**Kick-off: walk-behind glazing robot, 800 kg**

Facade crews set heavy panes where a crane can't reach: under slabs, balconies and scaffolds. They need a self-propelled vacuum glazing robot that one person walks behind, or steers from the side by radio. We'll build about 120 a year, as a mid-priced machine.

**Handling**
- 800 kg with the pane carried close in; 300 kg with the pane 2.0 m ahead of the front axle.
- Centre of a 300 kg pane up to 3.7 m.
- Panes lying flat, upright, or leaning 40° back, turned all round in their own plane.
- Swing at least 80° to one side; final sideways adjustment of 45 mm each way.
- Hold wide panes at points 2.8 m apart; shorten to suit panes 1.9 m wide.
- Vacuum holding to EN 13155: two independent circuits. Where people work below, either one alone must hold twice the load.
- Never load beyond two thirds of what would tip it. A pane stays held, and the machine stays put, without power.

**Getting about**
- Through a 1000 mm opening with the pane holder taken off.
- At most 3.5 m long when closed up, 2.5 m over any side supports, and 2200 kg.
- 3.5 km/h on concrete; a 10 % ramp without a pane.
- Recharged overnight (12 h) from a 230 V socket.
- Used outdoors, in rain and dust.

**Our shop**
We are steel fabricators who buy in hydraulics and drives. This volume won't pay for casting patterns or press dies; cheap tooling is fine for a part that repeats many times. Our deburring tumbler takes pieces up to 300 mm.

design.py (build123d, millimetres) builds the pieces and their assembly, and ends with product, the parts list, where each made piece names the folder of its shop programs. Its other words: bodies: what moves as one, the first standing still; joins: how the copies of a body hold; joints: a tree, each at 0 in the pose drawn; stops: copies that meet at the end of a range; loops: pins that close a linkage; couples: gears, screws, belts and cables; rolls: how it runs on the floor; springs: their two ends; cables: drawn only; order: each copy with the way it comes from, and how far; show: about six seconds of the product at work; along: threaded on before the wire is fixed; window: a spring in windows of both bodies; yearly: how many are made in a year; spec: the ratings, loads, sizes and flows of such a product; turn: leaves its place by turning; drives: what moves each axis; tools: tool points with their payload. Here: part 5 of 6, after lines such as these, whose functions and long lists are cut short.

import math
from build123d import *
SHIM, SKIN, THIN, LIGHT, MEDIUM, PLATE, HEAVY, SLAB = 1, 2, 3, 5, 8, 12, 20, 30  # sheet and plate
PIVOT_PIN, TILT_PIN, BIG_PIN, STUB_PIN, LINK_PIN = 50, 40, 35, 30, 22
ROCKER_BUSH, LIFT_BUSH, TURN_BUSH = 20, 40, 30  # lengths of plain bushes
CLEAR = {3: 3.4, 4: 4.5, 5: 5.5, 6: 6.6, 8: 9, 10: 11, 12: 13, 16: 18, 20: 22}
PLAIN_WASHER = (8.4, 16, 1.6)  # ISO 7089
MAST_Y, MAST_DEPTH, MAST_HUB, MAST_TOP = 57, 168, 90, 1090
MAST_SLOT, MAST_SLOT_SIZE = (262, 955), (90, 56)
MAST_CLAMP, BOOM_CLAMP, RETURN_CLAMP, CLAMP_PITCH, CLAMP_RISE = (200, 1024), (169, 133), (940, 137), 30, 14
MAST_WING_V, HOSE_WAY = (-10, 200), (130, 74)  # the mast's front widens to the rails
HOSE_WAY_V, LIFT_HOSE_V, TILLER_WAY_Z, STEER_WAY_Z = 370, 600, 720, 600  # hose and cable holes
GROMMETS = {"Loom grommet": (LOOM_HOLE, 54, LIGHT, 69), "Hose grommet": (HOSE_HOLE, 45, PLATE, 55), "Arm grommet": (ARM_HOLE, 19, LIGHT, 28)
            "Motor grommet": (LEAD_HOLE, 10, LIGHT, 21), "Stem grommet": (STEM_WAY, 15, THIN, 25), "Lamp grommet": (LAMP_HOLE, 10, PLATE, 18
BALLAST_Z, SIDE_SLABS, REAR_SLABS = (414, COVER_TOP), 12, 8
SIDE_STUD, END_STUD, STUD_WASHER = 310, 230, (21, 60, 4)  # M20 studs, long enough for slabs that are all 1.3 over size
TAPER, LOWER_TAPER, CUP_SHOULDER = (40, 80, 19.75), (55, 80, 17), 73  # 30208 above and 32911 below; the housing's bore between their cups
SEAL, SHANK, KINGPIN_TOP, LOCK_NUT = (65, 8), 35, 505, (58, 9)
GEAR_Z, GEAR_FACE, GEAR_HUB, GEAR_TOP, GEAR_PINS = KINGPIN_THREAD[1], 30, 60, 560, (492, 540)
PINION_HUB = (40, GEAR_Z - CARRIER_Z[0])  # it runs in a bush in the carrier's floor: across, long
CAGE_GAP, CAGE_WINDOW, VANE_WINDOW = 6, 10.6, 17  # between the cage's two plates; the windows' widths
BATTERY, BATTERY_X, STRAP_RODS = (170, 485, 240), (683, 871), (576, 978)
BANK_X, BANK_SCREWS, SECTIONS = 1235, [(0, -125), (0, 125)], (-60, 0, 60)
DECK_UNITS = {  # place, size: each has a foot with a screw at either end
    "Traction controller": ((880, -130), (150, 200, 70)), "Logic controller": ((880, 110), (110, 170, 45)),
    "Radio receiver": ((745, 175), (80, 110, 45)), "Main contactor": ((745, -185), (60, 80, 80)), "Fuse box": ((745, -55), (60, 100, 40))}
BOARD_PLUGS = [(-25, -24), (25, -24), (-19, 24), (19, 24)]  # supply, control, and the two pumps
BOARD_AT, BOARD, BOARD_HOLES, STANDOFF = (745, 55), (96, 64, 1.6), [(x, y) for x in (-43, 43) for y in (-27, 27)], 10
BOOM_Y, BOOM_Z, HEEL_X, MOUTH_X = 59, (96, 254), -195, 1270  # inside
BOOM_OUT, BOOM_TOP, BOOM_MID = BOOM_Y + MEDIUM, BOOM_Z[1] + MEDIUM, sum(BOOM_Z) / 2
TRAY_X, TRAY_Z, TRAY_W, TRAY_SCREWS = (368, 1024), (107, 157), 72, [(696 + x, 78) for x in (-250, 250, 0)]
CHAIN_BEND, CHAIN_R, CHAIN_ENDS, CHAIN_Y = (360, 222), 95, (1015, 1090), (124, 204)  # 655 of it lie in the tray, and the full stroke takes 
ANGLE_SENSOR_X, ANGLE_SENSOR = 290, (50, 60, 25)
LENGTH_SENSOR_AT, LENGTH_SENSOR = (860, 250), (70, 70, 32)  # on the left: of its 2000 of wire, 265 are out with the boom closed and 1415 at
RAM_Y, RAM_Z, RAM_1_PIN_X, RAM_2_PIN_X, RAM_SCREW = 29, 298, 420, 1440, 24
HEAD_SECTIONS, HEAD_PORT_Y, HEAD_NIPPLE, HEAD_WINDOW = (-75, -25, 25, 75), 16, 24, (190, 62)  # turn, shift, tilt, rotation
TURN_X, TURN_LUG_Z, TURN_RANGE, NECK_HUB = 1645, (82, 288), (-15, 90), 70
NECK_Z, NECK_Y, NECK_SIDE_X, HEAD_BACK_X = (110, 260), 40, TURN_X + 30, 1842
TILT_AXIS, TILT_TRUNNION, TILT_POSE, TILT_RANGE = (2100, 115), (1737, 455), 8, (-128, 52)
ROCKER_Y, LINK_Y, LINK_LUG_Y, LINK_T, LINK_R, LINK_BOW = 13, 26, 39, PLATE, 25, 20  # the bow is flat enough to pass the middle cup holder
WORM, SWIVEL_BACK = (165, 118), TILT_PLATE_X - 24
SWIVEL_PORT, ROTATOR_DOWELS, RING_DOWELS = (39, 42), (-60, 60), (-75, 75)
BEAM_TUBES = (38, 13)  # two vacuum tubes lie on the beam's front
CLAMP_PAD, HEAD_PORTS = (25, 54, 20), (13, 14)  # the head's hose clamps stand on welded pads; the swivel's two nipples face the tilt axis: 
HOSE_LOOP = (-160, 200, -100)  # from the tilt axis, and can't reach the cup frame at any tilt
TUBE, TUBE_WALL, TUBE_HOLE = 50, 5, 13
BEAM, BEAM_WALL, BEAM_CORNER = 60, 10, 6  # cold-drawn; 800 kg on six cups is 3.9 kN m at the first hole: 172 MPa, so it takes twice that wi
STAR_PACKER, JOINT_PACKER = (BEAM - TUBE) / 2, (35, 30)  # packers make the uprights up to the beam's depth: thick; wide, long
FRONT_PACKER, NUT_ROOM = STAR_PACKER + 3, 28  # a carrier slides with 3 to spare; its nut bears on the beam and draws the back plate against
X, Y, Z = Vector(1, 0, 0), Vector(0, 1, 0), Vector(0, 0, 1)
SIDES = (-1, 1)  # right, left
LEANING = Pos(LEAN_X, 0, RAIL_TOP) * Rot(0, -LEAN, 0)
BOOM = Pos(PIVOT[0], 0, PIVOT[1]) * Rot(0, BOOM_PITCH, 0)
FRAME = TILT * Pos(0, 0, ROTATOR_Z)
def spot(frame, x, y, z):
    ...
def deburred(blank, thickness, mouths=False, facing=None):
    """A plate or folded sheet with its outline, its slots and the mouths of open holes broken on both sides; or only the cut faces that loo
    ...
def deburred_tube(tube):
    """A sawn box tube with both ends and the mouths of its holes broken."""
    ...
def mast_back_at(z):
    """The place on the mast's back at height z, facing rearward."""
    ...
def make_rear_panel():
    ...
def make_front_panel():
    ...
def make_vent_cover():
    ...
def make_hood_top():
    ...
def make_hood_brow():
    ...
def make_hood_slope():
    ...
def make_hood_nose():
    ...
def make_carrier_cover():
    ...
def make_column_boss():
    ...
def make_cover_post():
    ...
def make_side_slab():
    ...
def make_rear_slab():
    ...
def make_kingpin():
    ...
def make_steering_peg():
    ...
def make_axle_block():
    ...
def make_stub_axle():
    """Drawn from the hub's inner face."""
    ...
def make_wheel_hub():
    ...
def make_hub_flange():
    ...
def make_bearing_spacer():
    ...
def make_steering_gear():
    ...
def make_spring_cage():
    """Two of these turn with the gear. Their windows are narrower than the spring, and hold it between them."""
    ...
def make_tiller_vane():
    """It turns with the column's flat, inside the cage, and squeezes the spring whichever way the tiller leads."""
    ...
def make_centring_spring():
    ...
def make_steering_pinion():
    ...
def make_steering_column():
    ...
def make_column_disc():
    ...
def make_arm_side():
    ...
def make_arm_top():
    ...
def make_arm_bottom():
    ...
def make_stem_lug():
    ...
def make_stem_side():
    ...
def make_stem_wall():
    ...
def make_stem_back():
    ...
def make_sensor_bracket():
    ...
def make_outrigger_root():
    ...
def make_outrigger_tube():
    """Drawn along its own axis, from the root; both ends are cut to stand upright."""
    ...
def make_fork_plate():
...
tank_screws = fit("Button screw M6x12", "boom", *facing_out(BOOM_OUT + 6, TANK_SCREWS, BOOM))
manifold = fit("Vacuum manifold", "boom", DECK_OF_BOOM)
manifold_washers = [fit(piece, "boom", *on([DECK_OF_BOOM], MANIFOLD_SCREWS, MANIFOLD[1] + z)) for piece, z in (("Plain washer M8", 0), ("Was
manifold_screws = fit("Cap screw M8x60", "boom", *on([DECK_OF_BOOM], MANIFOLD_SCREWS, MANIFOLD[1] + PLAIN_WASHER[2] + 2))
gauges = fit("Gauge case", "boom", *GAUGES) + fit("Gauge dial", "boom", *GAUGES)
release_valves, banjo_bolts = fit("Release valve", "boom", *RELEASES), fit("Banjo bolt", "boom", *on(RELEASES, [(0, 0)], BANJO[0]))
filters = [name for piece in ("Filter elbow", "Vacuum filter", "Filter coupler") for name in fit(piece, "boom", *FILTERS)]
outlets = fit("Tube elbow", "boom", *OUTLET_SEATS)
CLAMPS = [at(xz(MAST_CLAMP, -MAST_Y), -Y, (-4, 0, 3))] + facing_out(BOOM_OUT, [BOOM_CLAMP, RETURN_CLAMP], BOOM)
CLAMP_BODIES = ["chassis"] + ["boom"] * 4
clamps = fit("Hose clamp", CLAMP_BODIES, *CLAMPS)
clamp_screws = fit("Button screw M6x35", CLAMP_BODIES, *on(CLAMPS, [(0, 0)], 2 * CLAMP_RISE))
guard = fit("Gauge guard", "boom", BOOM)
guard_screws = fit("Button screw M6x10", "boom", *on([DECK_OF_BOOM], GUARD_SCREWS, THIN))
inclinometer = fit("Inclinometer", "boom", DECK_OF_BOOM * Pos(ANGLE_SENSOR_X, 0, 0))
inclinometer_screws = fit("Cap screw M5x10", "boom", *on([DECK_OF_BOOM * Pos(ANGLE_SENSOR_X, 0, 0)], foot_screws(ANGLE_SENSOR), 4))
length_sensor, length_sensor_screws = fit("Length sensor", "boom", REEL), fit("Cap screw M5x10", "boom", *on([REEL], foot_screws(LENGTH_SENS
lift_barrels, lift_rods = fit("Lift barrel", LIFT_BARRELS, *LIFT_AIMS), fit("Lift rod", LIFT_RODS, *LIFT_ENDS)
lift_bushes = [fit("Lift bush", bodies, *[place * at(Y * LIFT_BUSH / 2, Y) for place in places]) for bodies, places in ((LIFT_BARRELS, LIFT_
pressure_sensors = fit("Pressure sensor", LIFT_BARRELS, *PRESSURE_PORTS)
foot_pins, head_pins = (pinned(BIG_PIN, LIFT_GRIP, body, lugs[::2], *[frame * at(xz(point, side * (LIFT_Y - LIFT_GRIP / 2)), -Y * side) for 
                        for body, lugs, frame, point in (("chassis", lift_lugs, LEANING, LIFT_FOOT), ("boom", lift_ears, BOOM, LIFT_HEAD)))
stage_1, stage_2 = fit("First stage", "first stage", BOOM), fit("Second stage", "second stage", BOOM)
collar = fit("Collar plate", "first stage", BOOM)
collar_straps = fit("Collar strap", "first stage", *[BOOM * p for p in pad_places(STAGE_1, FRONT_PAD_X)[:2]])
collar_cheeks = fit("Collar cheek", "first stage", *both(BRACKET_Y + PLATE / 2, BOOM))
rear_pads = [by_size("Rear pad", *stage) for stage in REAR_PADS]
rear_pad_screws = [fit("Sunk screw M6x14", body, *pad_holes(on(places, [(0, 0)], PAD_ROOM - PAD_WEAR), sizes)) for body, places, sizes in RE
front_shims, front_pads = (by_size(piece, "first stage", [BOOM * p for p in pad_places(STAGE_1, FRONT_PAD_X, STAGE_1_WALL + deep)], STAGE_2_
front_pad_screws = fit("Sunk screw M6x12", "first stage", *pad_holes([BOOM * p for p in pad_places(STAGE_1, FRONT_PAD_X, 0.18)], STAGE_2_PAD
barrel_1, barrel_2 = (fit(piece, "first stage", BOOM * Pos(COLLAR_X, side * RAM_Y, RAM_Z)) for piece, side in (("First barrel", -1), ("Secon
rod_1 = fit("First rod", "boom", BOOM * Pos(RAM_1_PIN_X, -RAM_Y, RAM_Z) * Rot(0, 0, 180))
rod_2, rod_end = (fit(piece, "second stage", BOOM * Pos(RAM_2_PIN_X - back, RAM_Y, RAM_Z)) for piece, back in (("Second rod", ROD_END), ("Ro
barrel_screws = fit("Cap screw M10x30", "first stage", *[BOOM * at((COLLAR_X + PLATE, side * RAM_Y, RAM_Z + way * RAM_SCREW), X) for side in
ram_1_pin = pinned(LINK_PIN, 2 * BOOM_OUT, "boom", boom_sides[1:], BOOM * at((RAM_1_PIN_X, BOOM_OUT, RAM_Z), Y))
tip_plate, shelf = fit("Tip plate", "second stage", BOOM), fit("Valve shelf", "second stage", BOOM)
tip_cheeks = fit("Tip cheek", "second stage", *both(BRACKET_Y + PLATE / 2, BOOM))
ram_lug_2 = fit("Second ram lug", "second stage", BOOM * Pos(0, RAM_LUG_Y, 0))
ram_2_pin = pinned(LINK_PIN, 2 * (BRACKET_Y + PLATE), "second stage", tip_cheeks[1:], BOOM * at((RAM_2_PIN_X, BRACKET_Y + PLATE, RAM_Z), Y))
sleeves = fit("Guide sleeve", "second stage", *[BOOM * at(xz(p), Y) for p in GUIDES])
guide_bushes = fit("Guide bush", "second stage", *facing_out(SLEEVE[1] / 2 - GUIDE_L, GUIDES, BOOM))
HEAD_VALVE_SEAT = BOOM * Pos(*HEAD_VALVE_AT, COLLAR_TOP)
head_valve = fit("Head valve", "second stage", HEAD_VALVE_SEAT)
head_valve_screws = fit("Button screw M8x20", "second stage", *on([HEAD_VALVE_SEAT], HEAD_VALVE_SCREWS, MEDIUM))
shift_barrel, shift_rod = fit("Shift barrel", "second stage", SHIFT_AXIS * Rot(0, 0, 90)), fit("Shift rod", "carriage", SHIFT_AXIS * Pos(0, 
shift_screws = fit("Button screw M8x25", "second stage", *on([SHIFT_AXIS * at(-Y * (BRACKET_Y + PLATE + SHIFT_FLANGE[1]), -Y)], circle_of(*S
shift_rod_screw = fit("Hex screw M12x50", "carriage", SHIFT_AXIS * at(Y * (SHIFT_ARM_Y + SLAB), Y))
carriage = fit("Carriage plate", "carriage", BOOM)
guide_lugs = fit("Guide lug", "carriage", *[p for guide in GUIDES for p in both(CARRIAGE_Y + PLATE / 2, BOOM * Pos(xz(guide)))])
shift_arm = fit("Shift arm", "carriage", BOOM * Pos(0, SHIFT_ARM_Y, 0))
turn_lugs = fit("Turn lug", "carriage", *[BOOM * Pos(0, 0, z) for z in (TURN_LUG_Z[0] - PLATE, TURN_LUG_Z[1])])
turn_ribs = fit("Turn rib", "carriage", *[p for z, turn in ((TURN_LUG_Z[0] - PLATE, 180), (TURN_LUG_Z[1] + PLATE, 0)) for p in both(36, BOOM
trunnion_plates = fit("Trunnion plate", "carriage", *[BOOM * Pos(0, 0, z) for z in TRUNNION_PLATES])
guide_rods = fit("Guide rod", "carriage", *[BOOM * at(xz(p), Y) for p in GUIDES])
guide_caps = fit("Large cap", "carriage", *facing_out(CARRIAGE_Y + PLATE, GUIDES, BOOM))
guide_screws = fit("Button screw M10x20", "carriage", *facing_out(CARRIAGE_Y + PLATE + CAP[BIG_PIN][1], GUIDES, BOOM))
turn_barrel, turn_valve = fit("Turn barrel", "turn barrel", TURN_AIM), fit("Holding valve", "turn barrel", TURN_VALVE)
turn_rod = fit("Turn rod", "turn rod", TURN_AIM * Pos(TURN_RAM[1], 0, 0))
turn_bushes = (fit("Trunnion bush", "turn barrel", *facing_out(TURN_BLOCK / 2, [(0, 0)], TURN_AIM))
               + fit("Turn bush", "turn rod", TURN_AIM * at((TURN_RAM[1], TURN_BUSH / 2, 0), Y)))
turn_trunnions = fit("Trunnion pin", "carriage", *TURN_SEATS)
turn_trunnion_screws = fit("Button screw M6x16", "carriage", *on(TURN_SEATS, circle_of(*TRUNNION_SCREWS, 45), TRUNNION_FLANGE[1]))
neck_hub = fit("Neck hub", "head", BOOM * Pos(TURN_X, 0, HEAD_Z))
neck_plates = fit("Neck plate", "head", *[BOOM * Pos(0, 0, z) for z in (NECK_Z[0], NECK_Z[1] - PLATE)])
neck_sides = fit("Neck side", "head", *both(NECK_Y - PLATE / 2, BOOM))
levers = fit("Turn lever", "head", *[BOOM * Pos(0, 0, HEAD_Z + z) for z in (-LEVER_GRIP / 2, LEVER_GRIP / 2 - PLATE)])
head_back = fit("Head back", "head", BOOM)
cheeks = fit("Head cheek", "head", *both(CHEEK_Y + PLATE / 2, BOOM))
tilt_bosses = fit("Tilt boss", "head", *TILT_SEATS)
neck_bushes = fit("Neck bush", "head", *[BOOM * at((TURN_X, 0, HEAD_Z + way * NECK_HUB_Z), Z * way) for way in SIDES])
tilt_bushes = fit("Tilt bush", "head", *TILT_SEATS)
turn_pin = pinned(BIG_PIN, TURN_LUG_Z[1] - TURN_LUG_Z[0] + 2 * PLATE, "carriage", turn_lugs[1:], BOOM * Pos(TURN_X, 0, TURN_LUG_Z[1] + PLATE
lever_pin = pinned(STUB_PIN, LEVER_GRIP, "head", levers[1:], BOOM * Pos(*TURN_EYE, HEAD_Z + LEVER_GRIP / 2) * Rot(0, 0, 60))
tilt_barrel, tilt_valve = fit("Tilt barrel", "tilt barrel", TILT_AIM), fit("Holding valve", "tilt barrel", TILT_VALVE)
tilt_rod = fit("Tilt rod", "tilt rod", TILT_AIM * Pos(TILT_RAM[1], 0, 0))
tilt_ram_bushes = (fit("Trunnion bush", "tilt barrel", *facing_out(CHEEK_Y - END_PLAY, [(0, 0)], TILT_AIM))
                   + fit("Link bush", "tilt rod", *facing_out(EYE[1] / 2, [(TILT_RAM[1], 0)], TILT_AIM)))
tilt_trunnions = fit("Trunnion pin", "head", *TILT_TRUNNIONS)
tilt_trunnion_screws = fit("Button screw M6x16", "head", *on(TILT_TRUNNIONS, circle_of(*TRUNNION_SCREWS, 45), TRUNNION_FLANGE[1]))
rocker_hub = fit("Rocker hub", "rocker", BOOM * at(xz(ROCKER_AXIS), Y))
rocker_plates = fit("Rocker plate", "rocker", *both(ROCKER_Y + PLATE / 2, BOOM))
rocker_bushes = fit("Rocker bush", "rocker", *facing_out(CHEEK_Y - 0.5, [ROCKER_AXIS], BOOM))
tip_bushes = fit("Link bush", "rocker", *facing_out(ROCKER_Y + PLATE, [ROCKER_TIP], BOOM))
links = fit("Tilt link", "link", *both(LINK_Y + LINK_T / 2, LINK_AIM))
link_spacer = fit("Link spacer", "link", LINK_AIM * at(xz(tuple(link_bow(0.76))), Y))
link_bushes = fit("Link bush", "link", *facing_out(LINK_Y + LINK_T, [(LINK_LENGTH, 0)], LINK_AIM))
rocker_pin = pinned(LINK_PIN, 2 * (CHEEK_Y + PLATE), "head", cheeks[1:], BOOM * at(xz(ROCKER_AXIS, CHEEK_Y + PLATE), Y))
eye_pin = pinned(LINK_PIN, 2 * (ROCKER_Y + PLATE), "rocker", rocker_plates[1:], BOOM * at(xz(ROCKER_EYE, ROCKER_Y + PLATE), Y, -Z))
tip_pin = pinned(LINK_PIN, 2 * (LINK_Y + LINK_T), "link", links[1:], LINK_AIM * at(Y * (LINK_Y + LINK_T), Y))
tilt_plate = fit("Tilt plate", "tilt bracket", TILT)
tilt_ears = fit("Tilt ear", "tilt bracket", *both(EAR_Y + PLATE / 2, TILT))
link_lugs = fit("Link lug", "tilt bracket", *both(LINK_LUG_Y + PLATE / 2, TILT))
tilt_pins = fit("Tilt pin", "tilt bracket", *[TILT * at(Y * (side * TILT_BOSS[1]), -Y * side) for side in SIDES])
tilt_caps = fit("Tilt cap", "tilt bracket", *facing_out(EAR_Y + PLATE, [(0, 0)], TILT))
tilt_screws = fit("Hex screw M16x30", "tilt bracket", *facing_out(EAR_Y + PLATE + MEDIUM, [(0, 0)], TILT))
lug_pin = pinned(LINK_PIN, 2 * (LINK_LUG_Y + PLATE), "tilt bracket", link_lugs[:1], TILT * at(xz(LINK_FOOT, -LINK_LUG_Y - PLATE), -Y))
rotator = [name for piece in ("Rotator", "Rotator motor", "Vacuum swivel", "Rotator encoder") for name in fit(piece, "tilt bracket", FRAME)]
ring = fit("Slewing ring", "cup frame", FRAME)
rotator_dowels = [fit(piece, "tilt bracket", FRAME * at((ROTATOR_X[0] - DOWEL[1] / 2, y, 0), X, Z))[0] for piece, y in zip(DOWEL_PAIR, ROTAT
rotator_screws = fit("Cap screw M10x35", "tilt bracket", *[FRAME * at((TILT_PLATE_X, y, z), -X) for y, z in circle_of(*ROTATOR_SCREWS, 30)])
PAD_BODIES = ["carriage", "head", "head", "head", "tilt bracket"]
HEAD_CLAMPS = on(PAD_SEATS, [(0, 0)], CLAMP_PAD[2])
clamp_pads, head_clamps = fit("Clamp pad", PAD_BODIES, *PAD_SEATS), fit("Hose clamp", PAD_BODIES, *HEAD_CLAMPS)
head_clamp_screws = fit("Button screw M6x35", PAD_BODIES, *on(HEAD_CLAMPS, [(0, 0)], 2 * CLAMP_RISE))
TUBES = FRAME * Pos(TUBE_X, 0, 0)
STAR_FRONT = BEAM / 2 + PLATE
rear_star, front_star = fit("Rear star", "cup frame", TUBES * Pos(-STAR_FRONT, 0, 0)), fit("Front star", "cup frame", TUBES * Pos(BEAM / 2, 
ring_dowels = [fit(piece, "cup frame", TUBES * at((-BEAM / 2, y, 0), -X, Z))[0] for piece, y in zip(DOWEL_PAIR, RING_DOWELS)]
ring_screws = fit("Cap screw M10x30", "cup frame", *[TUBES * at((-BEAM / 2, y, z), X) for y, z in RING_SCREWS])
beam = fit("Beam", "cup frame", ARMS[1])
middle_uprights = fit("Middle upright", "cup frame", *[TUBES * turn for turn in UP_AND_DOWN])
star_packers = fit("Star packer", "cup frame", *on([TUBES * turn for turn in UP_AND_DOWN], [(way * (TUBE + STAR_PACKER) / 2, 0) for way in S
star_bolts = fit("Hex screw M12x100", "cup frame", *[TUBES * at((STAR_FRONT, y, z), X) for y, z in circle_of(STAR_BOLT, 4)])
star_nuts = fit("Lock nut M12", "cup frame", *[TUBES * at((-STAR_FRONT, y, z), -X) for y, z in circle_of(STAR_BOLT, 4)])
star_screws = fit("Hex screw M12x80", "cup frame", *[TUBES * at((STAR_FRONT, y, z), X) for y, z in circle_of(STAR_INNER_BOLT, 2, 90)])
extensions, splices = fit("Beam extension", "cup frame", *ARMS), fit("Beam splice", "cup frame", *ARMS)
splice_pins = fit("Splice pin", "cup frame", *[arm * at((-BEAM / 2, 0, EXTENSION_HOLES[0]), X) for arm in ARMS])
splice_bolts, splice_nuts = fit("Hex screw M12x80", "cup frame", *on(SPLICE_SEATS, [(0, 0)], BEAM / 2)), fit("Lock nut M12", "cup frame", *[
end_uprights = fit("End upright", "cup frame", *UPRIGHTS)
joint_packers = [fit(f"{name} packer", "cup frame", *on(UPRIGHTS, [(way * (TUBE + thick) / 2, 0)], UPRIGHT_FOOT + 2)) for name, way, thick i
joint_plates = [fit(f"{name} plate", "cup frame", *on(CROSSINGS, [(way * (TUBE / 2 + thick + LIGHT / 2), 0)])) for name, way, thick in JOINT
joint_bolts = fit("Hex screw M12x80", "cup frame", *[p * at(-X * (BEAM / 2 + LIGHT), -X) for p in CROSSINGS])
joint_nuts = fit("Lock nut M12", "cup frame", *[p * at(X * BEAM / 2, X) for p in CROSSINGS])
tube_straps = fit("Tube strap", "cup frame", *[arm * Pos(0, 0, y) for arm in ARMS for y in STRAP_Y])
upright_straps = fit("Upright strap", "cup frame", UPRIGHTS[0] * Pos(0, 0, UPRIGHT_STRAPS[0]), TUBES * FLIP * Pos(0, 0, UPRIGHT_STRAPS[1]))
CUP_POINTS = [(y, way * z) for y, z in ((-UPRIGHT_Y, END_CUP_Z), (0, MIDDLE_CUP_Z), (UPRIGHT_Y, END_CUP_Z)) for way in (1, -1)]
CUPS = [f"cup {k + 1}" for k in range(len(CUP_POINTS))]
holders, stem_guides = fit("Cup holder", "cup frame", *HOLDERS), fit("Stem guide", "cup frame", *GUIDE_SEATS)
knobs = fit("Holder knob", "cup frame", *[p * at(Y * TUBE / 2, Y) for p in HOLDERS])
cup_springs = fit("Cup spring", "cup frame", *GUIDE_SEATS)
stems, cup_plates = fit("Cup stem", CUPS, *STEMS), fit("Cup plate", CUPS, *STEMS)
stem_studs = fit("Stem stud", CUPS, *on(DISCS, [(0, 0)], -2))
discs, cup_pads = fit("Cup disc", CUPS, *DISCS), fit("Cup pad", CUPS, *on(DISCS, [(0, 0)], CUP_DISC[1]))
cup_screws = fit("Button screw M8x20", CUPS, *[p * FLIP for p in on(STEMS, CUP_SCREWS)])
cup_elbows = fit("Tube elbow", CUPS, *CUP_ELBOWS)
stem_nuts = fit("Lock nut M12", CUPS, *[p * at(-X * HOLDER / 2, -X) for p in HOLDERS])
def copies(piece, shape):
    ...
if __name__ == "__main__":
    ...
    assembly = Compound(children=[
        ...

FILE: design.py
        *copies("Front rim", make_front_rim()),  # Front rim
        *copies("Front tyre", make_front_tyre()),  # Front tyre
        *copies("Hex screw M12x25", make_screw("Hex", 12, 25)),  # Hex screw M12x25
        *copies("Hex screw M12x20", make_screw("Hex", 12, 20)),  # Hex screw M12x20
        *copies("Axle block", make_axle_block()),  # Axle block
        *copies("Kingpin", make_kingpin()),  # Kingpin
        *copies("Stub axle", make_stub_axle()),  # Stub axle
        *copies("Steering peg", make_steering_peg()),  # Steering peg
        *copies("Taper cup", make_taper_cup()),  # Taper cup
        *copies("Taper cone", make_taper_cone()),  # Taper cone
        *copies("Lower taper cup", make_taper_cup(LOWER_TAPER)),  # Lower taper cup
        *copies("Lower taper cone", make_taper_cone(LOWER_TAPER)),  # Lower taper cone
        *copies("Kingpin seal", make_ring(SEAL[0], TAPER[1], SEAL[1])),  # Kingpin seal
        *copies("Kingpin nut", make_kingpin_nut()),  # Kingpin nut
        *copies("Steering gear", make_steering_gear()),  # Steering gear
        *copies("Spring cage", make_spring_cage()),  # Spring cage
        *copies("Cage spacer", make_ring(4.3, 8, CAGE_GAP)),  # Cage spacer
        *copies("Sunk screw M4x12", make_screw("Sunk", 4, 12)),  # Sunk screw M4x12
        *copies("Button screw M4x25", make_screw("Button", 4, 25)),  # Button screw M4x25
        *copies("Centring spring", make_centring_spring()),  # Centring spring
        *copies("Tiller vane", make_tiller_vane()),  # Tiller vane
        *copies("Spring pin", make_ring(7.5, 12, GEAR_HUB - 5)),  # Spring pin
        *copies("Steering motor", make_steering_motor()),  # Steering motor
        *copies("Steering shaft", make_steering_shaft()),  # Steering shaft
        *copies("Steering pinion", make_steering_pinion()),  # Steering pinion
        *copies("Pinion bush", make_bush(PINION_HUB[0], PLATE)),  # Pinion bush
        *copies("Button screw M10x35", make_screw("Button", 10, 35)),  # Button screw M10x35
        *copies("Small cap", make_small_cap()),  # Small cap
        *copies("Button screw M10x20", make_screw("Button", 10, 20)),  # Button screw M10x20
        *copies("Cap screw M8x25", make_screw("Cap", 8, 25)),  # Cap screw M8x25
        *copies("Carrier cover", make_carrier_cover()),  # Carrier cover
        *copies("Column boss", make_column_boss()),  # Column boss
        *copies("Cover post", make_cover_post()),  # Cover post
        *copies("Hex screw M8x25", make_screw("Hex", 8, 25)),  # Hex screw M8x25
        *copies("Steering column", make_steering_column()),  # Steering column
        *copies("Column disc", make_column_disc()),  # Column disc
        *copies("Arm bottom", make_arm_bottom()),  # Arm bottom
        *copies("Arm top", make_arm_top()),  # Arm top
        *copies("Arm side", deburred(make_arm_side(), LIGHT)),  # Arm side
        *copies("Stem lug", make_stem_lug()),  # Stem lug
        *copies("Stem side", deburred(make_stem_side(), LIGHT)),  # Stem side
        *copies("Stem wall", deburred(make_stem_wall(), THIN)),  # Stem wall
        *copies("Stem back", deburred(make_stem_back(), THIN)),  # Stem back
        *copies("Cable saddle", make_cable_saddle()),  # Cable saddle
        *copies("Button screw M8x16", make_screw("Button", 8, 16)),  # Button screw M8x16
        *copies("Tiller head", make_tiller_head()),  # Tiller head
        *copies("Belly button", make_belly_button()),  # Belly button
        *copies("Thumb wheel", make_thumb_wheel()),  # Thumb wheel
        *copies("Tiller key", make_tiller_key()),  # Tiller key
        *copies("Side key", make_side_key()),  # Side key
        *copies("Washer M8", make_ring(8.2, 14.8, 2)),  # Washer M8
        *copies("Sensor bracket", make_sensor_bracket()),  # Sensor bracket
        *copies("Steering sensor", make_steering_sensor()),  # Steering sensor
        *copies("Steering magnet", make_steering_magnet()),  # Steering magnet
        *copies("Button screw M6x16", make_screw("Button", 6, 16)),  # Button screw M6x16
        *copies("Wheel hub", make_wheel_hub()),  # Wheel hub
        *copies("Hub flange", make_hub_flange()),  # Hub flange
        *copies("Bearing inner ring", make_bearing_inner_ring()),  # Bearing inner ring
        *copies("Bearing outer ring", make_bearing_outer_ring()),  # Bearing outer ring
        *copies("Bearing spacer", make_bearing_spacer()),  # Bearing spacer
        *copies("Lock nut M20", make_lock_nut(20)),  # Lock nut M20
        *copies("Rear rim", make_rear_rim()),  # Rear rim
        *copies("Rear tyre", make_rear_tyre()),  # Rear tyre
        *copies("Side slab", make_side_slab()),  # Side slab
        *copies("Rear slab", deburred(make_rear_slab(), HEAVY)),  # Rear slab
        *copies("Side stud", make_stud(20, SIDE_STUD)),  # Side stud
        *copies("End stud", make_stud(20, END_STUD)),  # End stud
        *copies("Washer M20", make_ring(*STUD_WASHER)),  # Washer M20
        *copies("Charger", make_charger()),  # Charger
        *copies("Outrigger root", make_outrigger_root()),  # Outrigger root
        *copies("Outrigger tube", make_outrigger_tube()),  # Outrigger tube
        *copies("Fork plate", make_fork_plate()),  # Fork plate
        *copies("Fork hood", make_fork_hood()),  # Fork hood
        *copies("Roller", make_roller()),  # Roller
        *copies("Roller axle", make_roller_axle()),  # Roller axle
        *copies("Pin 22x98", make_pin(22, 98)),  # Pin 22x98
        *copies("Pin keeper", make_pin_keeper()),  # Pin keeper
        *copies("Lock pin", make_lock_pin()),  # Lock pin
        *copies("Lock handle", make_lock_handle()),  # Lock handle
        *copies("Switch lug", make_switch_lug()),  # Switch lug
        *copies("Leg switch", make_leg_switch()),  # Leg switch
        *copies("Battery", make_battery()),  # Battery
        *copies("Battery liner", make_battery_liner()),  # Battery liner
        *copies("Battery strap", make_battery_strap()),  # Battery strap
        *copies("Hex screw M12x260", make_screw("Hex", 12, 260)),  # Hex screw M12x260
        *copies("Power pack", make_power_pack()),  # Power pack
        *copies("Valve bank", make_valve_bank()),  # Valve bank
        *copies("Cable gland", make_cable_gland()),  # Cable gland
        *copies("Deck", make_deck()),  # Deck
        *copies("Traction controller", make_unit(DECK_UNITS["Traction controller"][1])),  # Traction controller
        *copies("Logic controller", make_unit(DECK_UNITS["Logic controller"][1])),  # Logic controller
        *copies("Radio receiver", make_unit(DECK_UNITS["Radio receiver"][1])),  # Radio receiver
        *copies("Main contactor", make_unit(DECK_UNITS["Main contactor"][1])),  # Main contactor
        *copies("Fuse box", make_unit(DECK_UNITS["Fuse box"][1])),  # Fuse box
        *copies("Vacuum pump", make_vacuum_pump()),  # Vacuum pump
        *copies("Cap screw M5x10", make_screw("Cap", 5, 10)),  # Cap screw M5x10
        *copies("Board standoff", make_board_standoff()),  # Board standoff
        *copies("Vacuum board", make_vacuum_board()),  # Vacuum board
        *copies("Cap screw M3x6", make_screw("Cap", 3, 6)),  # Cap screw M3x6
        *copies("Stop plate", make_stop_plate()),  # Stop plate
        *copies("Stop body", make_stop_body()),  # Stop body
        *copies("Stop head", make_stop_head()),  # Stop head
        *copies("Stop nut", make_ring(22, 29, 6)),  # Stop nut
        *copies("Button screw M5x8", make_screw("Button", 5, 8)),  # Button screw M5x8
        *copies("Signal lamp", make_signal_lamp()),  # Signal lamp
        *copies("Aerial", make_aerial()),  # Aerial
        *copies("Loom grommet", make_grommet(*GROMMETS["Loom grommet"])),  # Loom grommet
        *copies("Motor grommet", make_grommet(*GROMMETS["Motor grommet"])),  # Motor grommet
        *copies("Hose grommet", make_grommet(*GROMMETS["Hose grommet"])),  # Hose grommet
        *copies("Lamp grommet", make_grommet(*GROMMETS["Lamp grommet"])),  # Lamp grommet
        *copies("Hose way edging", make_edging(*HOSE_WAY)),  # Hose way edging
        *copies("Slot edging", make_edging(*MAST_SLOT_SIZE)),  # Slot edging
        *copies("Arm grommet", make_grommet(*GROMMETS["Arm grommet"])),  # Arm grommet
        *copies("Stem grommet", make_grommet(*GROMMETS["Stem grommet"])),  # Stem grommet
        *copies("Rear panel", deburred(make_rear_panel(), SKIN)),  # Rear panel
        *copies("Front panel", deburred(make_front_panel(), SKIN)),  # Front panel
        *copies("Vent cover", deburred(make_vent_cover(), SKIN)),  # Vent cover
        *copies("Panel pull", make_panel_pull()),  # Panel pull
        *copies("Isolator body", make_isolator_body()),  # Isolator body
        *copies("Isolator knob", make_isolator_knob()),  # Isolator knob
        *copies("Button screw M4x12", make_screw("Button", 4, 12)),  # Button screw M4x12
        *copies("Lock nut M4", make_lock_nut(4)),  # Lock nut M4
        *copies("Hood top", deburred(make_hood_top(), SKIN)),  # Hood top
        *copies("Hood brow", deburred(make_hood_brow(), SKIN)),  # Hood brow
        *copies("Hood slope", deburred(make_hood_slope(), SKIN, facing=-Z)),  # Hood slope
        *copies("Hood nose", deburred(make_hood_nose(), SKIN)),  # Hood nose
        *copies("Button screw M6x12", make_screw("Button", 6, 12)),  # Button screw M6x12
        *copies("Boom side", deburred(make_boom_side(), MEDIUM)),  # Boom side
        *copies("Boom top", make_boom_top()),  # Boom top
        *copies("Boom bottom", make_boom_bottom()),  # Boom bottom
        *copies("Boom heel", make_boom_heel()),  # Boom heel
        *copies("Pivot doubler", make_pivot_doubler()),  # Pivot doubler
        *copies("Lifting bar", make_lifting_bar()),  # Lifting bar
        *copies("Lift bridge", make_lift_bridge()),  # Lift bridge
        *copies("Lift ear", make_lift_ear()),  # Lift ear
        *copies("First ram lug", make_first_ram_lug()),  # First ram lug
        *copies("Pivot pin", make_pivot_pin()),  # Pivot pin
        *copies("Pivot flag", make_pivot_flag()),  # Pivot flag
        *copies("Hex screw M16x30", make_screw("Hex", 16, 30)),  # Hex screw M16x30
        *copies("Rating plate", make_rating_plate()),  # Rating plate
        *copies("Button screw M4x8", make_screw("Button", 4, 8)),  # Button screw M4x8
        *copies("Mouth shim", make_mouth_shim()),  # Mouth shim
        *copies("Mouth pad", make_mouth_pad()),  # Mouth pad
        *copies("Mouth cover", make_mouth_cover()),  # Mouth cover
        *copies("Front shim", make_front_shim()),  # Front shim
        *copies("Wide front shim", make_wide_front_shim()),  # Wide front shim
        *copies("Front pad", make_front_pad()),  # Front pad
        *copies("Wide front pad", make_wide_front_pad()),  # Wide front pad
        *copies("Sunk screw M6x14", make_screw("Sunk", 6, 14)),  # Sunk screw M6x14
        *copies("Mouth shoe", make_mouth_shoe()),  # Mouth shoe
        *copies("Pin 30x134", make_pin(30, 134)),  # Pin 30x134
        *copies("Pin 22x134", make_pin(22, 134)),  # Pin 22x134
        *copies("Hose tray", deburred(make_hose_tray(), SKIN)),  # Hose tray
        *copies("Chain tray", deburred(make_chain_tray(), SKIN)),  # Chain tray
        *copies("Button screw M6x10", make_screw("Button", 6, 10)),  # Button screw M6x10
        *copies("Vacuum tank", make_vacuum_tank()),  # Vacuum tank
        *copies("Vacuum manifold", make_vacuum_manifold()),  # Vacuum manifold
        *copies("Plain washer M8", make_ring(*PLAIN_WASHER)),  # Plain washer M8
        *copies("Cap screw M8x60", make_screw("Cap", 8, 60)),  # Cap screw M8x60
        *copies("Gauge case", make_gauge_case()),  # Gauge case
        *copies("Gauge dial", make_gauge_dial()),  # Gauge dial
        *copies("Release valve", make_release_valve()),  # Release valve
        *copies("Banjo bolt", make_banjo_bolt()),  # Banjo bolt
        *copies("Filter elbow", make_filter_elbow()),  # Filter elbow
        *copies("Vacuum filter", make_vacuum_filter()),  # Vacuum filter
        *copies("Filter coupler", make_filter_coupler()),  # Filter coupler
        *copies("Tube elbow", make_tube_elbow()),  # Tube elbow
        *copies("Hose clamp", make_hose_clamp()),  # Hose clamp
        *copies("Clamp pad", make_clamp_pad()),  # Clamp pad
        *copies("Button screw M6x35", make_screw("Button", 6, 35)),  # Button screw M6x35
        *copies("Gauge guard", deburred(make_gauge_guard(), THIN)),  # Gauge guard
        *copies("Inclinometer", make_unit(ANGLE_SENSOR)),  # Inclinometer
        *copies("Length sensor", make_unit(LENGTH_SENSOR)),  # Length sensor
        *copies("Lift barrel", make_lift_barrel()),  # Lift barrel
        *copies("Lift rod", make_lift_rod()),  # Lift rod
        *copies("Lift bush", make_bush(BIG_PIN, LIFT_BUSH)),  # Lift bush
        *copies("Pressure sensor", make_pressure_sensor()),  # Pressure sensor
        *copies("Pin 35x68", make_pin(35, 68)),  # Pin 35x68
        *copies("Large cap", make_large_cap()),  # Large cap
        *copies("Hex screw M10x20", make_screw("Hex", 10, 20)),  # Hex screw M10x20
        *copies("First stage", make_first_stage()),  # First stage
        *copies("Second stage", make_second_stage()),  # Second stage
        *copies("Collar plate", make_collar_plate()),  # Collar plate
        *copies("Collar cheek", make_collar_cheek()),  # Collar cheek
        *copies("Collar strap", make_collar_strap()),  # Collar strap
        *copies("Rear pad", make_rear_pad()),  # Rear pad
        *copies("Wide rear pad", make_wide_rear_pad()),  # Wide rear pad
        *copies("Sunk screw M6x12", make_screw("Sunk", 6, 12)),  # Sunk screw M6x12
        *copies("First barrel", make_first_barrel()),  # First barrel
        *copies("Second barrel", make_second_barrel()),  # Second barrel
        *copies("First rod", make_first_rod()),  # First rod
        *copies("Second rod", make_second_rod()),  # Second rod
        *copies("Rod end", make_rod_end()),  # Rod end
        *copies("Cap screw M10x30", make_screw("Cap", 10, 30)),  # Cap screw M10x30
        *copies("Pin 22x124", make_pin(22, 124)),  # Pin 22x124
        *copies("Tip plate", make_tip_plate()),  # Tip plate
        *copies("Valve shelf", deburred(make_valve_shelf(), MEDIUM)),  # Valve shelf
        *copies("Tip cheek", deburred(make_tip_cheek(), PLATE)),  # Tip cheek
        *copies("Second ram lug", make_second_ram_lug()),  # Second ram lug
        *copies("Guide sleeve", make_guide_sleeve()),  # Guide sleeve
        *copies("Guide bush", make_guide_bush()),  # Guide bush
        *copies("Head valve", make_head_valve()),  # Head valve
        *copies("Shift barrel", make_shift_barrel()),  # Shift barrel
        *copies("Shift rod", make_shift_rod()),  # Shift rod
        *copies("Button screw M8x25", make_screw("Button", 8, 25)),  # Button screw M8x25
        *copies("Hex screw M12x50", make_screw("Hex", 12, 50)),  # Hex screw M12x50
        *copies("Carriage plate", deburred(make_carriage_plate(), HEAVY)),  # Carriage plate
        *copies("Guide lug", make_guide_lug()),  # Guide lug
        *copies("Shift arm", make_shift_arm()),  # Shift arm
        *copies("Turn lug", make_turn_lug()),  # Turn lug
        *copies("Turn rib", make_turn_rib()),  # Turn rib
        *copies("Trunnion plate", make_trunnion_plate()),  # Trunnion plate
        *copies("Guide rod", make_guide_rod()),  # Guide rod
        *copies("Turn barrel", make_turn_barrel()),  # Turn barrel
        *copies("Holding valve", make_holding_valve()),  # Holding valve
        *copies("Turn rod", make_turn_rod()),  # Turn rod
        *copies("Trunnion bush", make_bush(STUB_PIN)),  # Trunnion bush
        *copies("Turn bush", make_bush(STUB_PIN, TURN_BUSH)),  # Turn bush
        *copies("Trunnion pin", make_trunnion_pin()),  # Trunnion pin
        *copies("Neck hub", make_neck_hub()),  # Neck hub
        *copies("Neck plate", make_neck_plate()),  # Neck plate
        *copies("Neck side", make_neck_side()),  # Neck side
        *copies("Turn lever", make_turn_lever()),  # Turn lever
        *copies("Head back", make_head_back()),  # Head back
        *copies("Head cheek", deburred(make_head_cheek(), PLATE)),  # Head cheek
        *copies("Tilt boss", make_tilt_boss()),  # Tilt boss
        *copies("Neck bush", make_bush(BIG_PIN)),  # Neck bush
        *copies("Tilt bush", make_bush(TILT_PIN)),  # Tilt bush
        *copies("Pin 35x230", make_pin(35, 230)),  # Pin 35x230
        *copies("Pin 30x58", make_pin(30, 58)),  # Pin 30x58
        *copies("Pin 22x50", make_pin(22, 50)),  # Pin 22x50
        *copies("Tilt barrel", make_tilt_barrel()),  # Tilt barrel
        *copies("Tilt rod", make_tilt_rod()),  # Tilt rod
        *copies("Rocker hub", make_rocker_hub()),  # Rocker hub
        *copies("Rocker plate", deburred(make_rocker_plate(), PLATE)),  # Rocker plate
        *copies("Rocker bush", make_bush(LINK_PIN, ROCKER_BUSH)),  # Rocker bush
        *copies("Tilt link", deburred(make_tilt_link(), LINK_T, mouths=True)),  # Tilt link
        *copies("Link spacer", make_link_spacer()),  # Link spacer
        *copies("Link bush", make_bush(LINK_PIN)),  # Link bush
        *copies("Pin 22x148", make_pin(22, 148)),  # Pin 22x148
        *copies("Pin 22x76", make_pin(22, 76)),  # Pin 22x76
        *copies("Tilt plate", make_tilt_plate()),  # Tilt plate
        *copies("Tilt ear", make_tilt_ear()),  # Tilt ear
        *copies("Link lug", make_link_lug()),  # Link lug
        *copies("Tilt pin", make_tilt_pin()),  # Tilt pin
        *copies("Tilt cap", make_tilt_cap()),  # Tilt cap
        *copies("Pin 22x102", make_pin(22, 102)),  # Pin 22x102
        *copies("Rotator", make_rotator()),  # Rotator
        *copies("Rotator motor", make_rotator_motor()),  # Rotator motor
        *copies("Vacuum swivel", make_vacuum_swivel()),  # Vacuum swivel
        *copies("Rotator encoder", make_rotator_encoder()),  # Rotator encoder
        *copies("Dowel", make_dowel()),  # Dowel
        *copies("Diamond pin", make_diamond_pin()),  # Diamond pin
        *copies("Slewing ring", make_slewing_ring()),  # Slewing ring
        *copies("Cap screw M10x35", make_screw("Cap", 10, 35)),  # Cap screw M10x35
        *copies("Rear star", deburred(make_rear_star(), PLATE)),  # Rear star
        *copies("Front star", deburred(make_front_star(), PLATE)),  # Front star
        *copies("Beam", deburred_tube(make_beam())),  # Beam
        *copies("Middle upright", deburred_tube(make_middle_upright())),  # Middle upright
        *copies("Star packer", make_star_packer()),  # Star packer
        *copies("Lock nut M12", make_lock_nut(12)),  # Lock nut M12
        *copies("Beam extension", deburred_tube(make_beam_extension())),  # Beam extension
        *copies("Beam splice", make_beam_splice()),  # Beam splice
        *copies("Splice pin", make_ring(8.5, TUBE_HOLE, BEAM)),  # Splice pin
        *copies("End upright", deburred_tube(make_end_upright())),  # End upright
        *copies("Joint packer", make_joint_packer(STAR_PACKER)),  # Joint packer
        *copies("Front joint packer", make_joint_packer(FRONT_PACKER)),  # Front joint packer
        *copies("Joint plate", make_joint_plate(CLEAR[12])),  # Joint plate
        *copies("Front joint plate", make_joint_plate(NUT_ROOM)),  # Front joint plate
        *copies("Hex screw M12x80", make_screw("Hex", 12, 80)),  # Hex screw M12x80
        *copies("Cup holder", make_cup_holder()),  # Cup holder
        *copies("Stem guide", make_stem_guide()),  # Stem guide
        *copies("Cup spring", make_cup_spring()),  # Cup spring
        *copies("Holder knob", make_holder_knob()),  # Holder knob
        *copies("Cup stem", make_cup_stem()),  # Cup stem
        *copies("Stem stud", make_stem_stud()),  # Stem stud
        *copies("Cup plate", make_cup_plate()),  # Cup plate
        *copies("Cup disc", make_cup_disc()),  # Cup disc
        *copies("Cup pad", make_cup_pad()),  # Cup pad
        *copies("Button screw M8x20", make_screw("Button", 8, 20)),  # Button screw M8x20
        *copies("Tube strap", make_tube_strap()),  # Tube strap
        *copies("Upright strap", make_upright_strap()),  # Upright strap
    ])


# ---------------------------------------------------------------- order of assembly

def put(names, way=None, travel=400):
    return [{"put": list(names), **({"from": turned(way.normalized()), "travel": travel} if way else {})}]


def lead(names, *moves, **more):
    """Brings pieces in by several straight moves, given from their place outward."""
    return [{"put": list(names), "path": [turned(move) for move in moves], **more}]


def sideways(names, travel=400):
    """The right half of the list from the right, the left half from the left."""
    return put(names[:len(names) // 2], -Y, travel) + put(names[len(names) // 2:], Y, travel)


def axial(*lists, travel=120):
    """Screws, nuts, pins and bushes go in along their own axes."""
    steps = []
    for names in lists:
        ways = {}
        for name in names:
            ways.setdefault(tuple(round(v, 6) + 0.0 for v in Plane(place_of(name)).z_dir), []).append(name)
        steps += [step for way, same in ways.items() for step in put(same, Vector(way), travel)]
    return steps


def group(name, *steps):
    return [{"group": name, "steps": [step for some in steps for step in some]}]


def sideways_group(name, k, *steps):
    return group(f"{name} {k + 1}", *steps) + put([f"@{name} {k + 1}"], Y * SIDES[k], 500)


def in_turn(names, way, travel=400):
    return [step for name in names for step in put([name], way, travel)]


def keepers(lugs):
    return axial([keeper for lug in lugs for keeper in KEEPERS.get(lug, [])], travel=20)


def shimmed(pads, shims):
    """Each shim is laid on its pad aside; gives the steps, and the names of the pairs."""
    return [step for pad, shim in zip(pads, shims) for step in group(pad, put([pad]), axial([shim]))], [f"@{pad}" for pad in pads]


def padded(start, end):
    """Some of the head's hose clamps, each with its pad and screw."""
    return axial(clamp_pads[start:end], head_clamps[start:end], head_clamp_screws[start:end], travel=45)


def bushed(name, cylinder, bushes):
    return group(name, put(cylinder), axial(bushes, travel=50))


MOUTH_PAIRS, FRONT_PAIRS = shimmed(mouth_pads, mouth_shims), shimmed(front_pads, front_shims)
ORDER = [
    put(socket), put(rails, -X), put(rear_rail, -X), put(floor, -Z), put(skid, -Z), put(bearers, X), put(bumper, X), put(tow_lugs, X),
    group("mast", put(mast_hub), sideways(mast_sides), put(mast_back, -X), put(mast_front, LX), put(lift_lugs, LX), keepers(lift_lugs)), put(["@mast"], Z, 1300),
    group("carrier", put(housing), put(steering_stop, -Z), put(carrier_floor, Z), sideways(carrier_sides), put(ledges, Z), put(carrier_end, -X)), put(["@carrier"], -X, 600),
    sideways(bulkheads), sideways(shoulders), put(pillars + battery_frame, Z, 600), sideways(side_frames), put(nose, Z, 600),
    *[sideways_group("hinge", k, put(hinge_plates[2 * k:2 * k + 1]), put(switch_lugs[k:k + 1], -Z), put(pegs[2 * k:2 * k + 2], Z), put(hinge_plates[2 * k + 1:2 * k + 2], Z), keepers(hinge_plates[2 * k:2 * k + 2])) for k in (0, 1)],
    axial(pivot_bushes, pinion_bush, glands), axial(grommets[:-2], leg_switches, travel=40),
    lead(transaxle + half_shafts, Z * 35, -Y * 900), axial(axle_bolts),
    put(taper_cups[:1] + taper_cones[:1], -Z), put(kingpin_seal, -Z), put(taper_cups[1:] + taper_cones[1:], Z),

    group("rear axle", put(axle_block), put(kingpin + steering_peg, Z), sideways(stubs)), put(["@rear axle"], -Z), put(kingpin_nut, Z),
    group("steering gear", put(gear), put(cages[:1], Z), axial(cage_fixings), put(vane + cage_spacers, Z), put(centring_spring, Z), put(cages[1:], Z), axial(cage_bolts, cage_nuts, travel=30)),
    put(["@steering gear"], Z), put(gear_pins[:1], -Y),
    group("steering drive", put(steering_motor + steering_shaft), put(pinion, -Z), axial(pinion_cap, pinion_screw)), put(["@steering drive"], Z), axial(motor_screws, travel=200),
    group("carrier cover", put(cover), put(column_boss + cover_post, Z), axial(column_bush)), put(["@carrier cover"], -X), axial(cover_screws),
    group("tiller arm", put(column), put(column_disc, Z), put(arm_bottom, Z), sideways(arm_sides), put(arm_top, Z), put(stem_lugs, Z), axial(grommets[-2:], magnet, travel=70)), put(["@tiller arm"], Z), put(gear_pins[1:], -Y),
    group("sensor", put(sensor_bracket), put(steering_sensor, -Z)), put(["@sensor"], Z), axial(sensor_screws),
    group("stem", put(stem_sides[:1]), put(stem_walls, Y), put(saddles, Y), axial(saddle_screws)), put(["@stem"], -Y), axial(stem_screws[:2]),
    put(tiller_head, Y), axial(tiller_caps[:1], tiller_washers[:1], tiller_screws[:1]), put(stem_sides[1:], Y), axial(stem_screws[2:], tiller_caps[1:], tiller_washers[1:], tiller_screws[1:]),
    *[sideways_group("rear wheel", k, put(hubs[k:k + 1]), axial(hub_flanges[k:k + 1]), put([outer_rings[2 * k], inner_rings[2 * k]], -Y * SIDES[k]), axial(spacers[k:k + 1]),
                     put([outer_rings[2 * k + 1], inner_rings[2 * k + 1]], Y * SIDES[k])) for k in (0, 1)], axial(hub_washers, hub_nuts),
    *[put([rims[k], tyres[k]], Y * SIDES[k]) for rims, tyres in ((rear_rims, rear_tyres), (front_rims, front_tyres)) for k in (0, 1)], axial(rear_bolts, front_bolts),
    put(power_pack, Z, 700), put(valve_bank, Z, 700), axial(floor_screws), in_turn(battery_liners + batteries, Z, 700), put(strap, Z, 500), put(strap_bolts, Z, 700),
    put(deck, Z), axial(deck_screws), put(deck_units, Z), axial(unit_screws, standoffs, board, board_screws),
    group("stop button", put(stop_plate), put(stop_button, Plane(STOP).z_dir), axial(stop_nut)), lead(["@stop button"], Plane(STOP).z_dir * 70, -Y * 400), axial(stop_screws),
    put(lamp, LX), axial(lamp_screws, aerial),
    axial(ballast_studs), *[sideways(side_slabs[2 * k:2 * k + 2]) for k in range(SIDE_SLABS)], in_turn(rear_slabs, -X), axial(ballast_washers, ballast_nuts), put(charger, Z),
    group("second stage", put(stage_2), put(tip_plate, BX), sideways(tip_cheeks), put(ram_lug_2, BZ), put(sleeves, -Y), put(shelf, BZ), keepers(tip_cheeks), axial(guide_bushes, rear_pads[1], rear_pad_screws[1])),
    group("first stage", put(stage_1), put(collar, BZ), axial(collar_straps), sideways(collar_cheeks), axial(rear_pads[0], rear_pad_screws[0])),
    group("boom", put(boom_sides[:1]), put(boom_top + boom_bottom + lifting_bar, Y), put(boom_heel, Y), put(boom_sides[1:], Y), put(bridge, -Y), put(lift_ears, -BZ), sideways(doublers),
          put(ram_lug_1, BX), keepers(boom_sides + lift_ears), MOUTH_PAIRS[0], FRONT_PAIRS[0], put(["@first stage"] + MOUTH_PAIRS[1], BX, 1700), axial(mouth_covers, mouth_screws, top_pad_screws), put(shoe, -BZ), axial(*shoe_pin, travel=160),
          lead(barrel_2 + rod_2, -BX * 110, BZ * 300), lead(barrel_1 + rod_1, BX * 200, BZ * 300, turn={"at": turned(spot(BOOM, RAM_1_PIN_X, 0, BOOM_Z[1])), "axis": turned(-Y), "angle": 8}),
          axial(barrel_screws), put(rod_end, BX), put(["@second stage"] + FRONT_PAIRS[1], BX, 1700), axial(front_pad_screws, *ram_1_pin, *ram_2_pin, travel=160),
          axial(clamps[1:], clamp_screws[1:]), sideways(trays), axial(tray_screws), sideways(tanks), axial(tank_screws),
          put(manifold, BZ), axial(*manifold_washers, manifold_screws), *[put(gauges[k::2], BZ) for k in (0, 1)], axial(outlets, release_valves, banjo_bolts, travel=60), *[put(filters[k::2], -Y) for k in (0, 1)],
          put(guard, BZ), put(inclinometer, BZ), axial(guard_screws, inclinometer_screws, length_sensor, length_sensor_screws, rating_plate, rating_screws), put(head_valve, -BZ), axial(head_valve_screws)),
    put(["@boom"], Z, 700), put(pivot_pin, -Y), sideways(flags), axial(flag_screws, clamps[:1], clamp_screws[:1]),
    *[bushed(f"lift cylinder {k + 1}", [lift_barrels[k], lift_rods[k]], [pair[k] for pair in lift_bushes]) + lead([f"@lift cylinder {k + 1}"], BX * 90 - BZ * 75, Y * (SIDES[k] * 500)) for k in (0, 1)],
    axial(*foot_pins, pressure_sensors, travel=90), *[lead([name], -Y * (side * 118), -BZ * 200) for name, side in zip(head_pins[0], SIDES)], axial(*head_pins[1:]),
    put(shift_barrel + shift_rod, -Y), axial(shift_screws),
    group("carriage", put(carriage), put(guide_lugs + shift_arm, -BX), put(turn_lugs, BX), put(turn_ribs, BX), put(trunnion_plates, -Y), keepers(turn_lugs), padded(0, 1)), put(["@carriage"], BX),
    put(guide_rods, -Y), axial(guide_caps, guide_screws, shift_rod_screw), bushed("turn cylinder", turn_barrel + turn_rod, turn_bushes), put(["@turn cylinder"], -Y), axial(turn_trunnions, turn_trunnion_screws, turn_valve, travel=40),
    group("head", put(neck_hub), put(neck_plates[:1], -BZ), put(neck_plates[1:], BZ), sideways(neck_sides), put(head_back, BX), put(levers, -Y), sideways(cheeks), sideways(tilt_bosses),
          keepers(levers + cheeks), padded(1, 4), axial(neck_bushes, tilt_bushes)), put(["@head"], BX), axial(*turn_pin, *lever_pin, travel=260),
    group("rocker", put(rocker_hub), sideways(rocker_plates), keepers(rocker_plates), axial(rocker_bushes, tip_bushes)), put(["@rocker"], BX + BZ), axial(*rocker_pin, travel=180),
    bushed("tilt cylinder", tilt_barrel + tilt_rod, tilt_ram_bushes), put(["@tilt cylinder"], BZ - BX), axial(tilt_trunnions, tilt_trunnion_screws, tilt_valve, *eye_pin),
    group("links", put(link_spacer), sideways(links), keepers(links), axial(link_bushes)), put(["@links"], BX + BZ), axial(*tip_pin),
    group("tilt bracket", put(tilt_plate), put(tilt_ears, -TX), put(link_lugs, TZ), keepers(link_lugs), padded(4, 5), axial(rotator_dowels), put(rotator + ring, TX), axial(rotator_screws)), put(["@tilt bracket"], TX),
    *[lead([name], -Y * (side * 40), -BZ * 300) for name, side in zip(tilt_pins, SIDES)], axial(tilt_caps, tilt_screws, lug_pin[0]), lead(lug_pin[1], Y * 8, TZ * 200), lead(lug_pin[2], Y * 24, TZ * 200),
    *[sideways_group("rear panel", k, put([rear_panels[k]]), axial(pulls[k], travel=100), axial(pull_screws[4 * k:4 * k + 4], pull_nuts[4 * k:4 * k + 4], travel=40)) for k in (0, 1)],
    *[lead([panel], Y * (side * 20), Z * 10, Y * (side * 400)) for panel, side in zip(front_panels, SIDES)], sideways(vent_covers), axial(panel_screws),
    lead(rear_hood, X * 260 + Z * 20, X * 200 + Z * 60, X * 1500),
    group("hood", put(hood[1:2]), put(hood[:1], -X), put(hood[2:], X)), lead(["@hood"], X * 260 + Z * 20, X * 200 + Z * 60, X * 1500), axial(lip_screws),
    group("rear star", put(rear_star), axial(ring_dowels)), put(["@rear star"], TX), axial(ring_screws), put(beam, TX),
    *[group(f"middle upright {k + 1}", put(middle_uprights[k:k + 1]), put(star_packers[2 * k:2 * k + 1], -TX), put(star_packers[2 * k + 1:2 * k + 2], TX)) + put([f"@middle upright {k + 1}"], TX) for k in (0, 1)],
    put(front_star, TX), axial(star_bolts, star_screws), axial(*zip(star_nuts), travel=40),
    *[group(f"extension {k + 1}", put(extensions[k:k + 1]), put(splices[k:k + 1], -Y * SIDES[k]), axial(splice_pins[k:k + 1])) + put([f"@extension {k + 1}"], Y * SIDES[k]) for k in (0, 1)], axial(splice_bolts, splice_nuts),
    *[sideways_group("upright", k, put(joint_plates[0][k:k + 1]), *[put(names, TX) for names in (
        joint_packers[0][2 * k:2 * k + 2], end_uprights[2 * k:2 * k + 2], joint_packers[1][2 * k:2 * k + 2], joint_plates[1][k:k + 1])]) for k in (0, 1)],
    axial(joint_bolts, joint_nuts), *[group(f"holder {k + 1}", put([holders[k]]), axial([stem_guides[k]])) + put([f"@holder {k + 1}"], TZ * math.copysign(1, z)) for k, (_, z) in enumerate(CUP_POINTS)],
    put(cup_springs, TX), *[group(cup, put([cup_plates[k]]), put([stems[k], stem_studs[k]], -TX), put([discs[k]], TX), axial(cup_screws[4 * k:4 * k + 4], [cup_elbows[k]]), put([cup_pads[k]], TX))
                            + put([f"@{cup}"], TX) for k, cup in enumerate(CUPS)],
    axial(*zip(stem_nuts), *zip(knobs), travel=60), [{"put": tube_straps + upright_straps, "in_place": "tied"}],
    *[sideways_group("outrigger", k, put([roots[k]]), *[put([names[k]], Y * SIDES[k]) for names in (outrigger_tubes, fork_plates, fork_hoods)], put([rollers[k]], -Z), axial([roller_axles[k]])) for k in (0, 1)],
    axial(*hinge_pins), *[group(lock, put([lock_pins[k]]), axial([lock_handles[k]])) + put([f"@{lock}"], Z, 150) for k, lock in enumerate(LOCKS)], put(shackles, -Z), axial(shackle_pins),
]


# ---------------------------------------------------------------- cables, hoses and tubes

def run(body, frame, *points):
    """Stops on one body; three more numbers give the line's direction there."""
    return [(body, spot(frame, *p[:3]), spot(frame, *p[3:]) - frame.position if p[3:] else None) for p in points]


def body_run(*points):
    return run("chassis", HOME, *points)


def boom_run(*points, body="boom"):
    return run(body, BOOM, *points)


def cable(d, finish, *runs):
    bodies, points, given = zip(*[stop for some in runs for stop in some])
    legs = [(b - a).normalized() for a, b in zip(points, points[1:])]
    means = [a + b for a, b in zip(legs[:1] + legs, legs + legs[-1:])]
    ways = [(mean if way is None else way * math.copysign(1, way.dot(mean))).normalized() for mean, way in zip(means, given)]
    return {"d": d, "finish": finish, "through": [[body, turned(point), turned(way)] for body, point, way in zip(bodies, points, ways)]}


def plug(piece, pin, rise=40):
    """Up out of the socket of a unit on the deck."""
    (x, y), size = DECK_UNITS[piece]
    return run("chassis", DECK, *[(x + 5 * (pin % 2 * 2 - 1), y + 10 * (pin // 2) - 15, size[2] + 10 + z) for z in (0, rise)])


def jumper(d, finish, start, end, rise=20):
    """An arch between two plugs."""
    a, b = start[-1][1], end[-1][1]
    return cable(d, finish, start, body_run(((a.X + b.X) / 2, (a.Y + b.Y) / 2, max(a.Z, b.Z) + rise)), end[::-1])


def terminal(k, side):
    """From a battery's post out past the deck's edge."""
    return body_run((BATTERY_X[k], side * 205, BATTERY_TOP + 18), (BATTERY_X[k], side * 240, BATTERY_TOP + 20), (BATTERY_X[k], side * 292, BATTERY_TOP + 75))


def board_plug(k):
    return run("chassis", BOARD_SEAT, *[(*BOARD_PLUGS[k], STANDOFF + BOARD[2] + z) for z in (8, 40)])


def into_mast(column, row, start_x=700):
    """Under the hood and through the mast's front, each line in its own lane."""
    y, v = 16 * column - 24, HOSE_WAY_V + 16 * row - 32
    return body_run((start_x, y, 600 + 16 * row)) + run("chassis", LEANING, (MAST_DEPTH + 70, y, v), (MAST_DEPTH - 5, y, v))


def from_bank(section, way, column, row):
    y = SECTIONS[section] + way * 14
    return run("chassis", BANK, (32, y, 75), (32, y, 200), (25, y, 340)) + body_run((1130, y / 2, 590 + 16 * row), (1000, y / 3, 605 + 16 * row)) + into_mast(column, row)


def out_of_back(z, y, up):
    return run("chassis", mast_back_at(z), (y, up, -35), (y, up, 10))


def clamped(k, side):
    return run(CLAMP_BODIES[k], CLAMPS[k], *[(x, side * CLAMP_PITCH / 2, CLAMP_RISE, *X) for x in (-16, 16)])

def u_bend(x, start, end):
    """Forward of x, from one lane (y, z) into another."""
    (y0, z0), (y1, z1) = start, end
    return boom_run((x, y0, z0, *X), (x + math.dist(start, end) / 2, (y0 + y1) / 2, (z0 + z1) / 2), (x, y1, z1, *X))


def in_chain(y):
    """Back along the chain tray, round the bend and forward to the shelf. The bend rolls on by half the stroke, and goes with the first stage here"""
    (x, z), (fixed, moving) = CHAIN_BEND, CHAIN_ENDS
    return (boom_run((fixed, y, z - CHAIN_R, *X)) + boom_run((x, y, z - CHAIN_R, *X), (x - CHAIN_R, y, z, *Z), (x, y, z + CHAIN_R, *X), body="first stage")
            + boom_run((moving, y, z + CHAIN_R, *X), body="second stage"))


def to_chain(level, y):
    """Forward in the tray beside the hoses' clamp, over their bends, and into the chain."""
    z, near, fixed = TRAY_Z[0] + 8 + 11 * level, 104, CHAIN_ENDS[0]
    return boom_run((430, near, z, *X), (900, near, z, *X), (fixed + 5, near, z + 45, *X), (fixed + 45 + 5 * level, (near + y) / 2 + 5, z + 32 - 5 * level)) + in_chain(y)


def boom_plug(x, y):
    """Up out of the inclinometer's socket."""
    return boom_run(*[(ANGLE_SENSOR_X + x, y, BOOM_TOP + ANGLE_SENSOR[2] + z) for z in (10, 32)])


def on_head_valve(*points):
    return run("second stage", HEAD_VALVE_SEAT, *points)


def nipple(section, side):
    return on_head_valve((HEAD_SECTIONS[section], side * HEAD_PORT_Y, HEAD_NIPPLE, *Z))


def head_socket(x, y):
    return on_head_valve((x, y, 14, *Z), (x, y, 60))


def valve_port(barrel, valve, way):
    return run(barrel, valve, (way * 40, 90, 16), (way * 40, 52, 16, *Y))


def on_head(k, across, up=CLAMP_RISE):
    """Through one of the head's clamps, or tied to its hoses over the top."""
    return run(PAD_BODIES[k], HEAD_CLAMPS[k], *[(x, across, up, *X) for x in (-14, 14)])


def through_head(side):
    """A vacuum line: over the turn's axis, along the neck, down behind the rocker and through the tilt axis, all the way between the cheeks."""
    y = side * CLAMP_PITCH / 2
    return (boom_run((1470 - 7 * side, 186 - 6 * side, 330), (1490, 105, 380 + 6 * side), body="second stage") + on_head(0, y) + boom_run((TURN_X + 45, y, 340), body="head") + on_head(1, y)
            + boom_run((HEAD_BACK_X + HEAVY, side * 50, 284), (HEAD_BACK_X + HEAVY + 15, side * 32, 209), body="head") + on_head(2, y) + boom_run((1927, y, 92), (2023, y, 142), body="head")
            + run("tilt bracket", FRAME, (SWIVEL_BACK - HEAD_PORTS[1], side * HEAD_PORTS[0], 0, *X)))


def beside_head(across, up=CLAMP_RISE):
    """A line to the rotator: in an arch to the left cheek, and in a short loop under the tilt axis to the ear."""
    x, y, z = HOSE_LOOP
    return (boom_run((1890, 116 + up - CLAMP_RISE, 370 - across / 2), body="head") + on_head(3, across, up)
            + boom_run((TILT_AXIS[0] + x, y + up - CLAMP_RISE, TILT_AXIS[1] + z - across / 2), body="head") + on_head(4, across, up))


def cup_tube(cup, y, z, elbow):
    """A circuit's three cups stand in a triangle round the axis, so that alone it loads no end of the beam more than both do; a middle cup's tube shares a hole in the rear star."""
    side, up, (port_y, port_z) = math.copysign(1, y), math.copysign(1, z), SWIVEL_PORT
    if y:
        route = [(-STAR_FRONT, port_y + 4, port_z - 4), (-20, 45, 38), (10, 85, 37), (12, 190, 38), (36, 265, 33),
                 *[(BEAM_TUBES[0], along, BEAM_TUBES[1]) for along in (320, 380, 800, 870)], (41, 940, 28), (60, 1150, 130 if up > 0 else 215)]
    else:
        route = [(-STAR_FRONT, port_y - 4, port_z + 4), (-20, 36, 47), (8, 66, 70), (14, 130, 108), (45, 178, 170), (90, 205, 280)]
    return cable(10, RED_TUBE if (up > 0) == bool(y) else BLUE_TUBE, run("cup frame", TUBES, *[(x, side * v, up * w) for x, v, w in route]), run(cup, elbow, (75, 0, 19), (28, 0, 17)))


BLACK_LEAD, RED_LEAD, GREY_LEAD, HOSE, RED_TUBE, BLUE_TUBE = "black rubber", "red rubber", "grey plastic", "#26272b rubber", "#f0503c plastic", "#2f55d0 plastic"
TRACTION, LOGIC, RADIO, CONTACTOR, FUSES = DECK_UNITS
HOSE_LANES, LOOM_LANE, VACUUM_LANES, RETURN_LANE = {1: 138, -1: 153}, 168, (180, 192), -129  # in the chain, and in the right tray
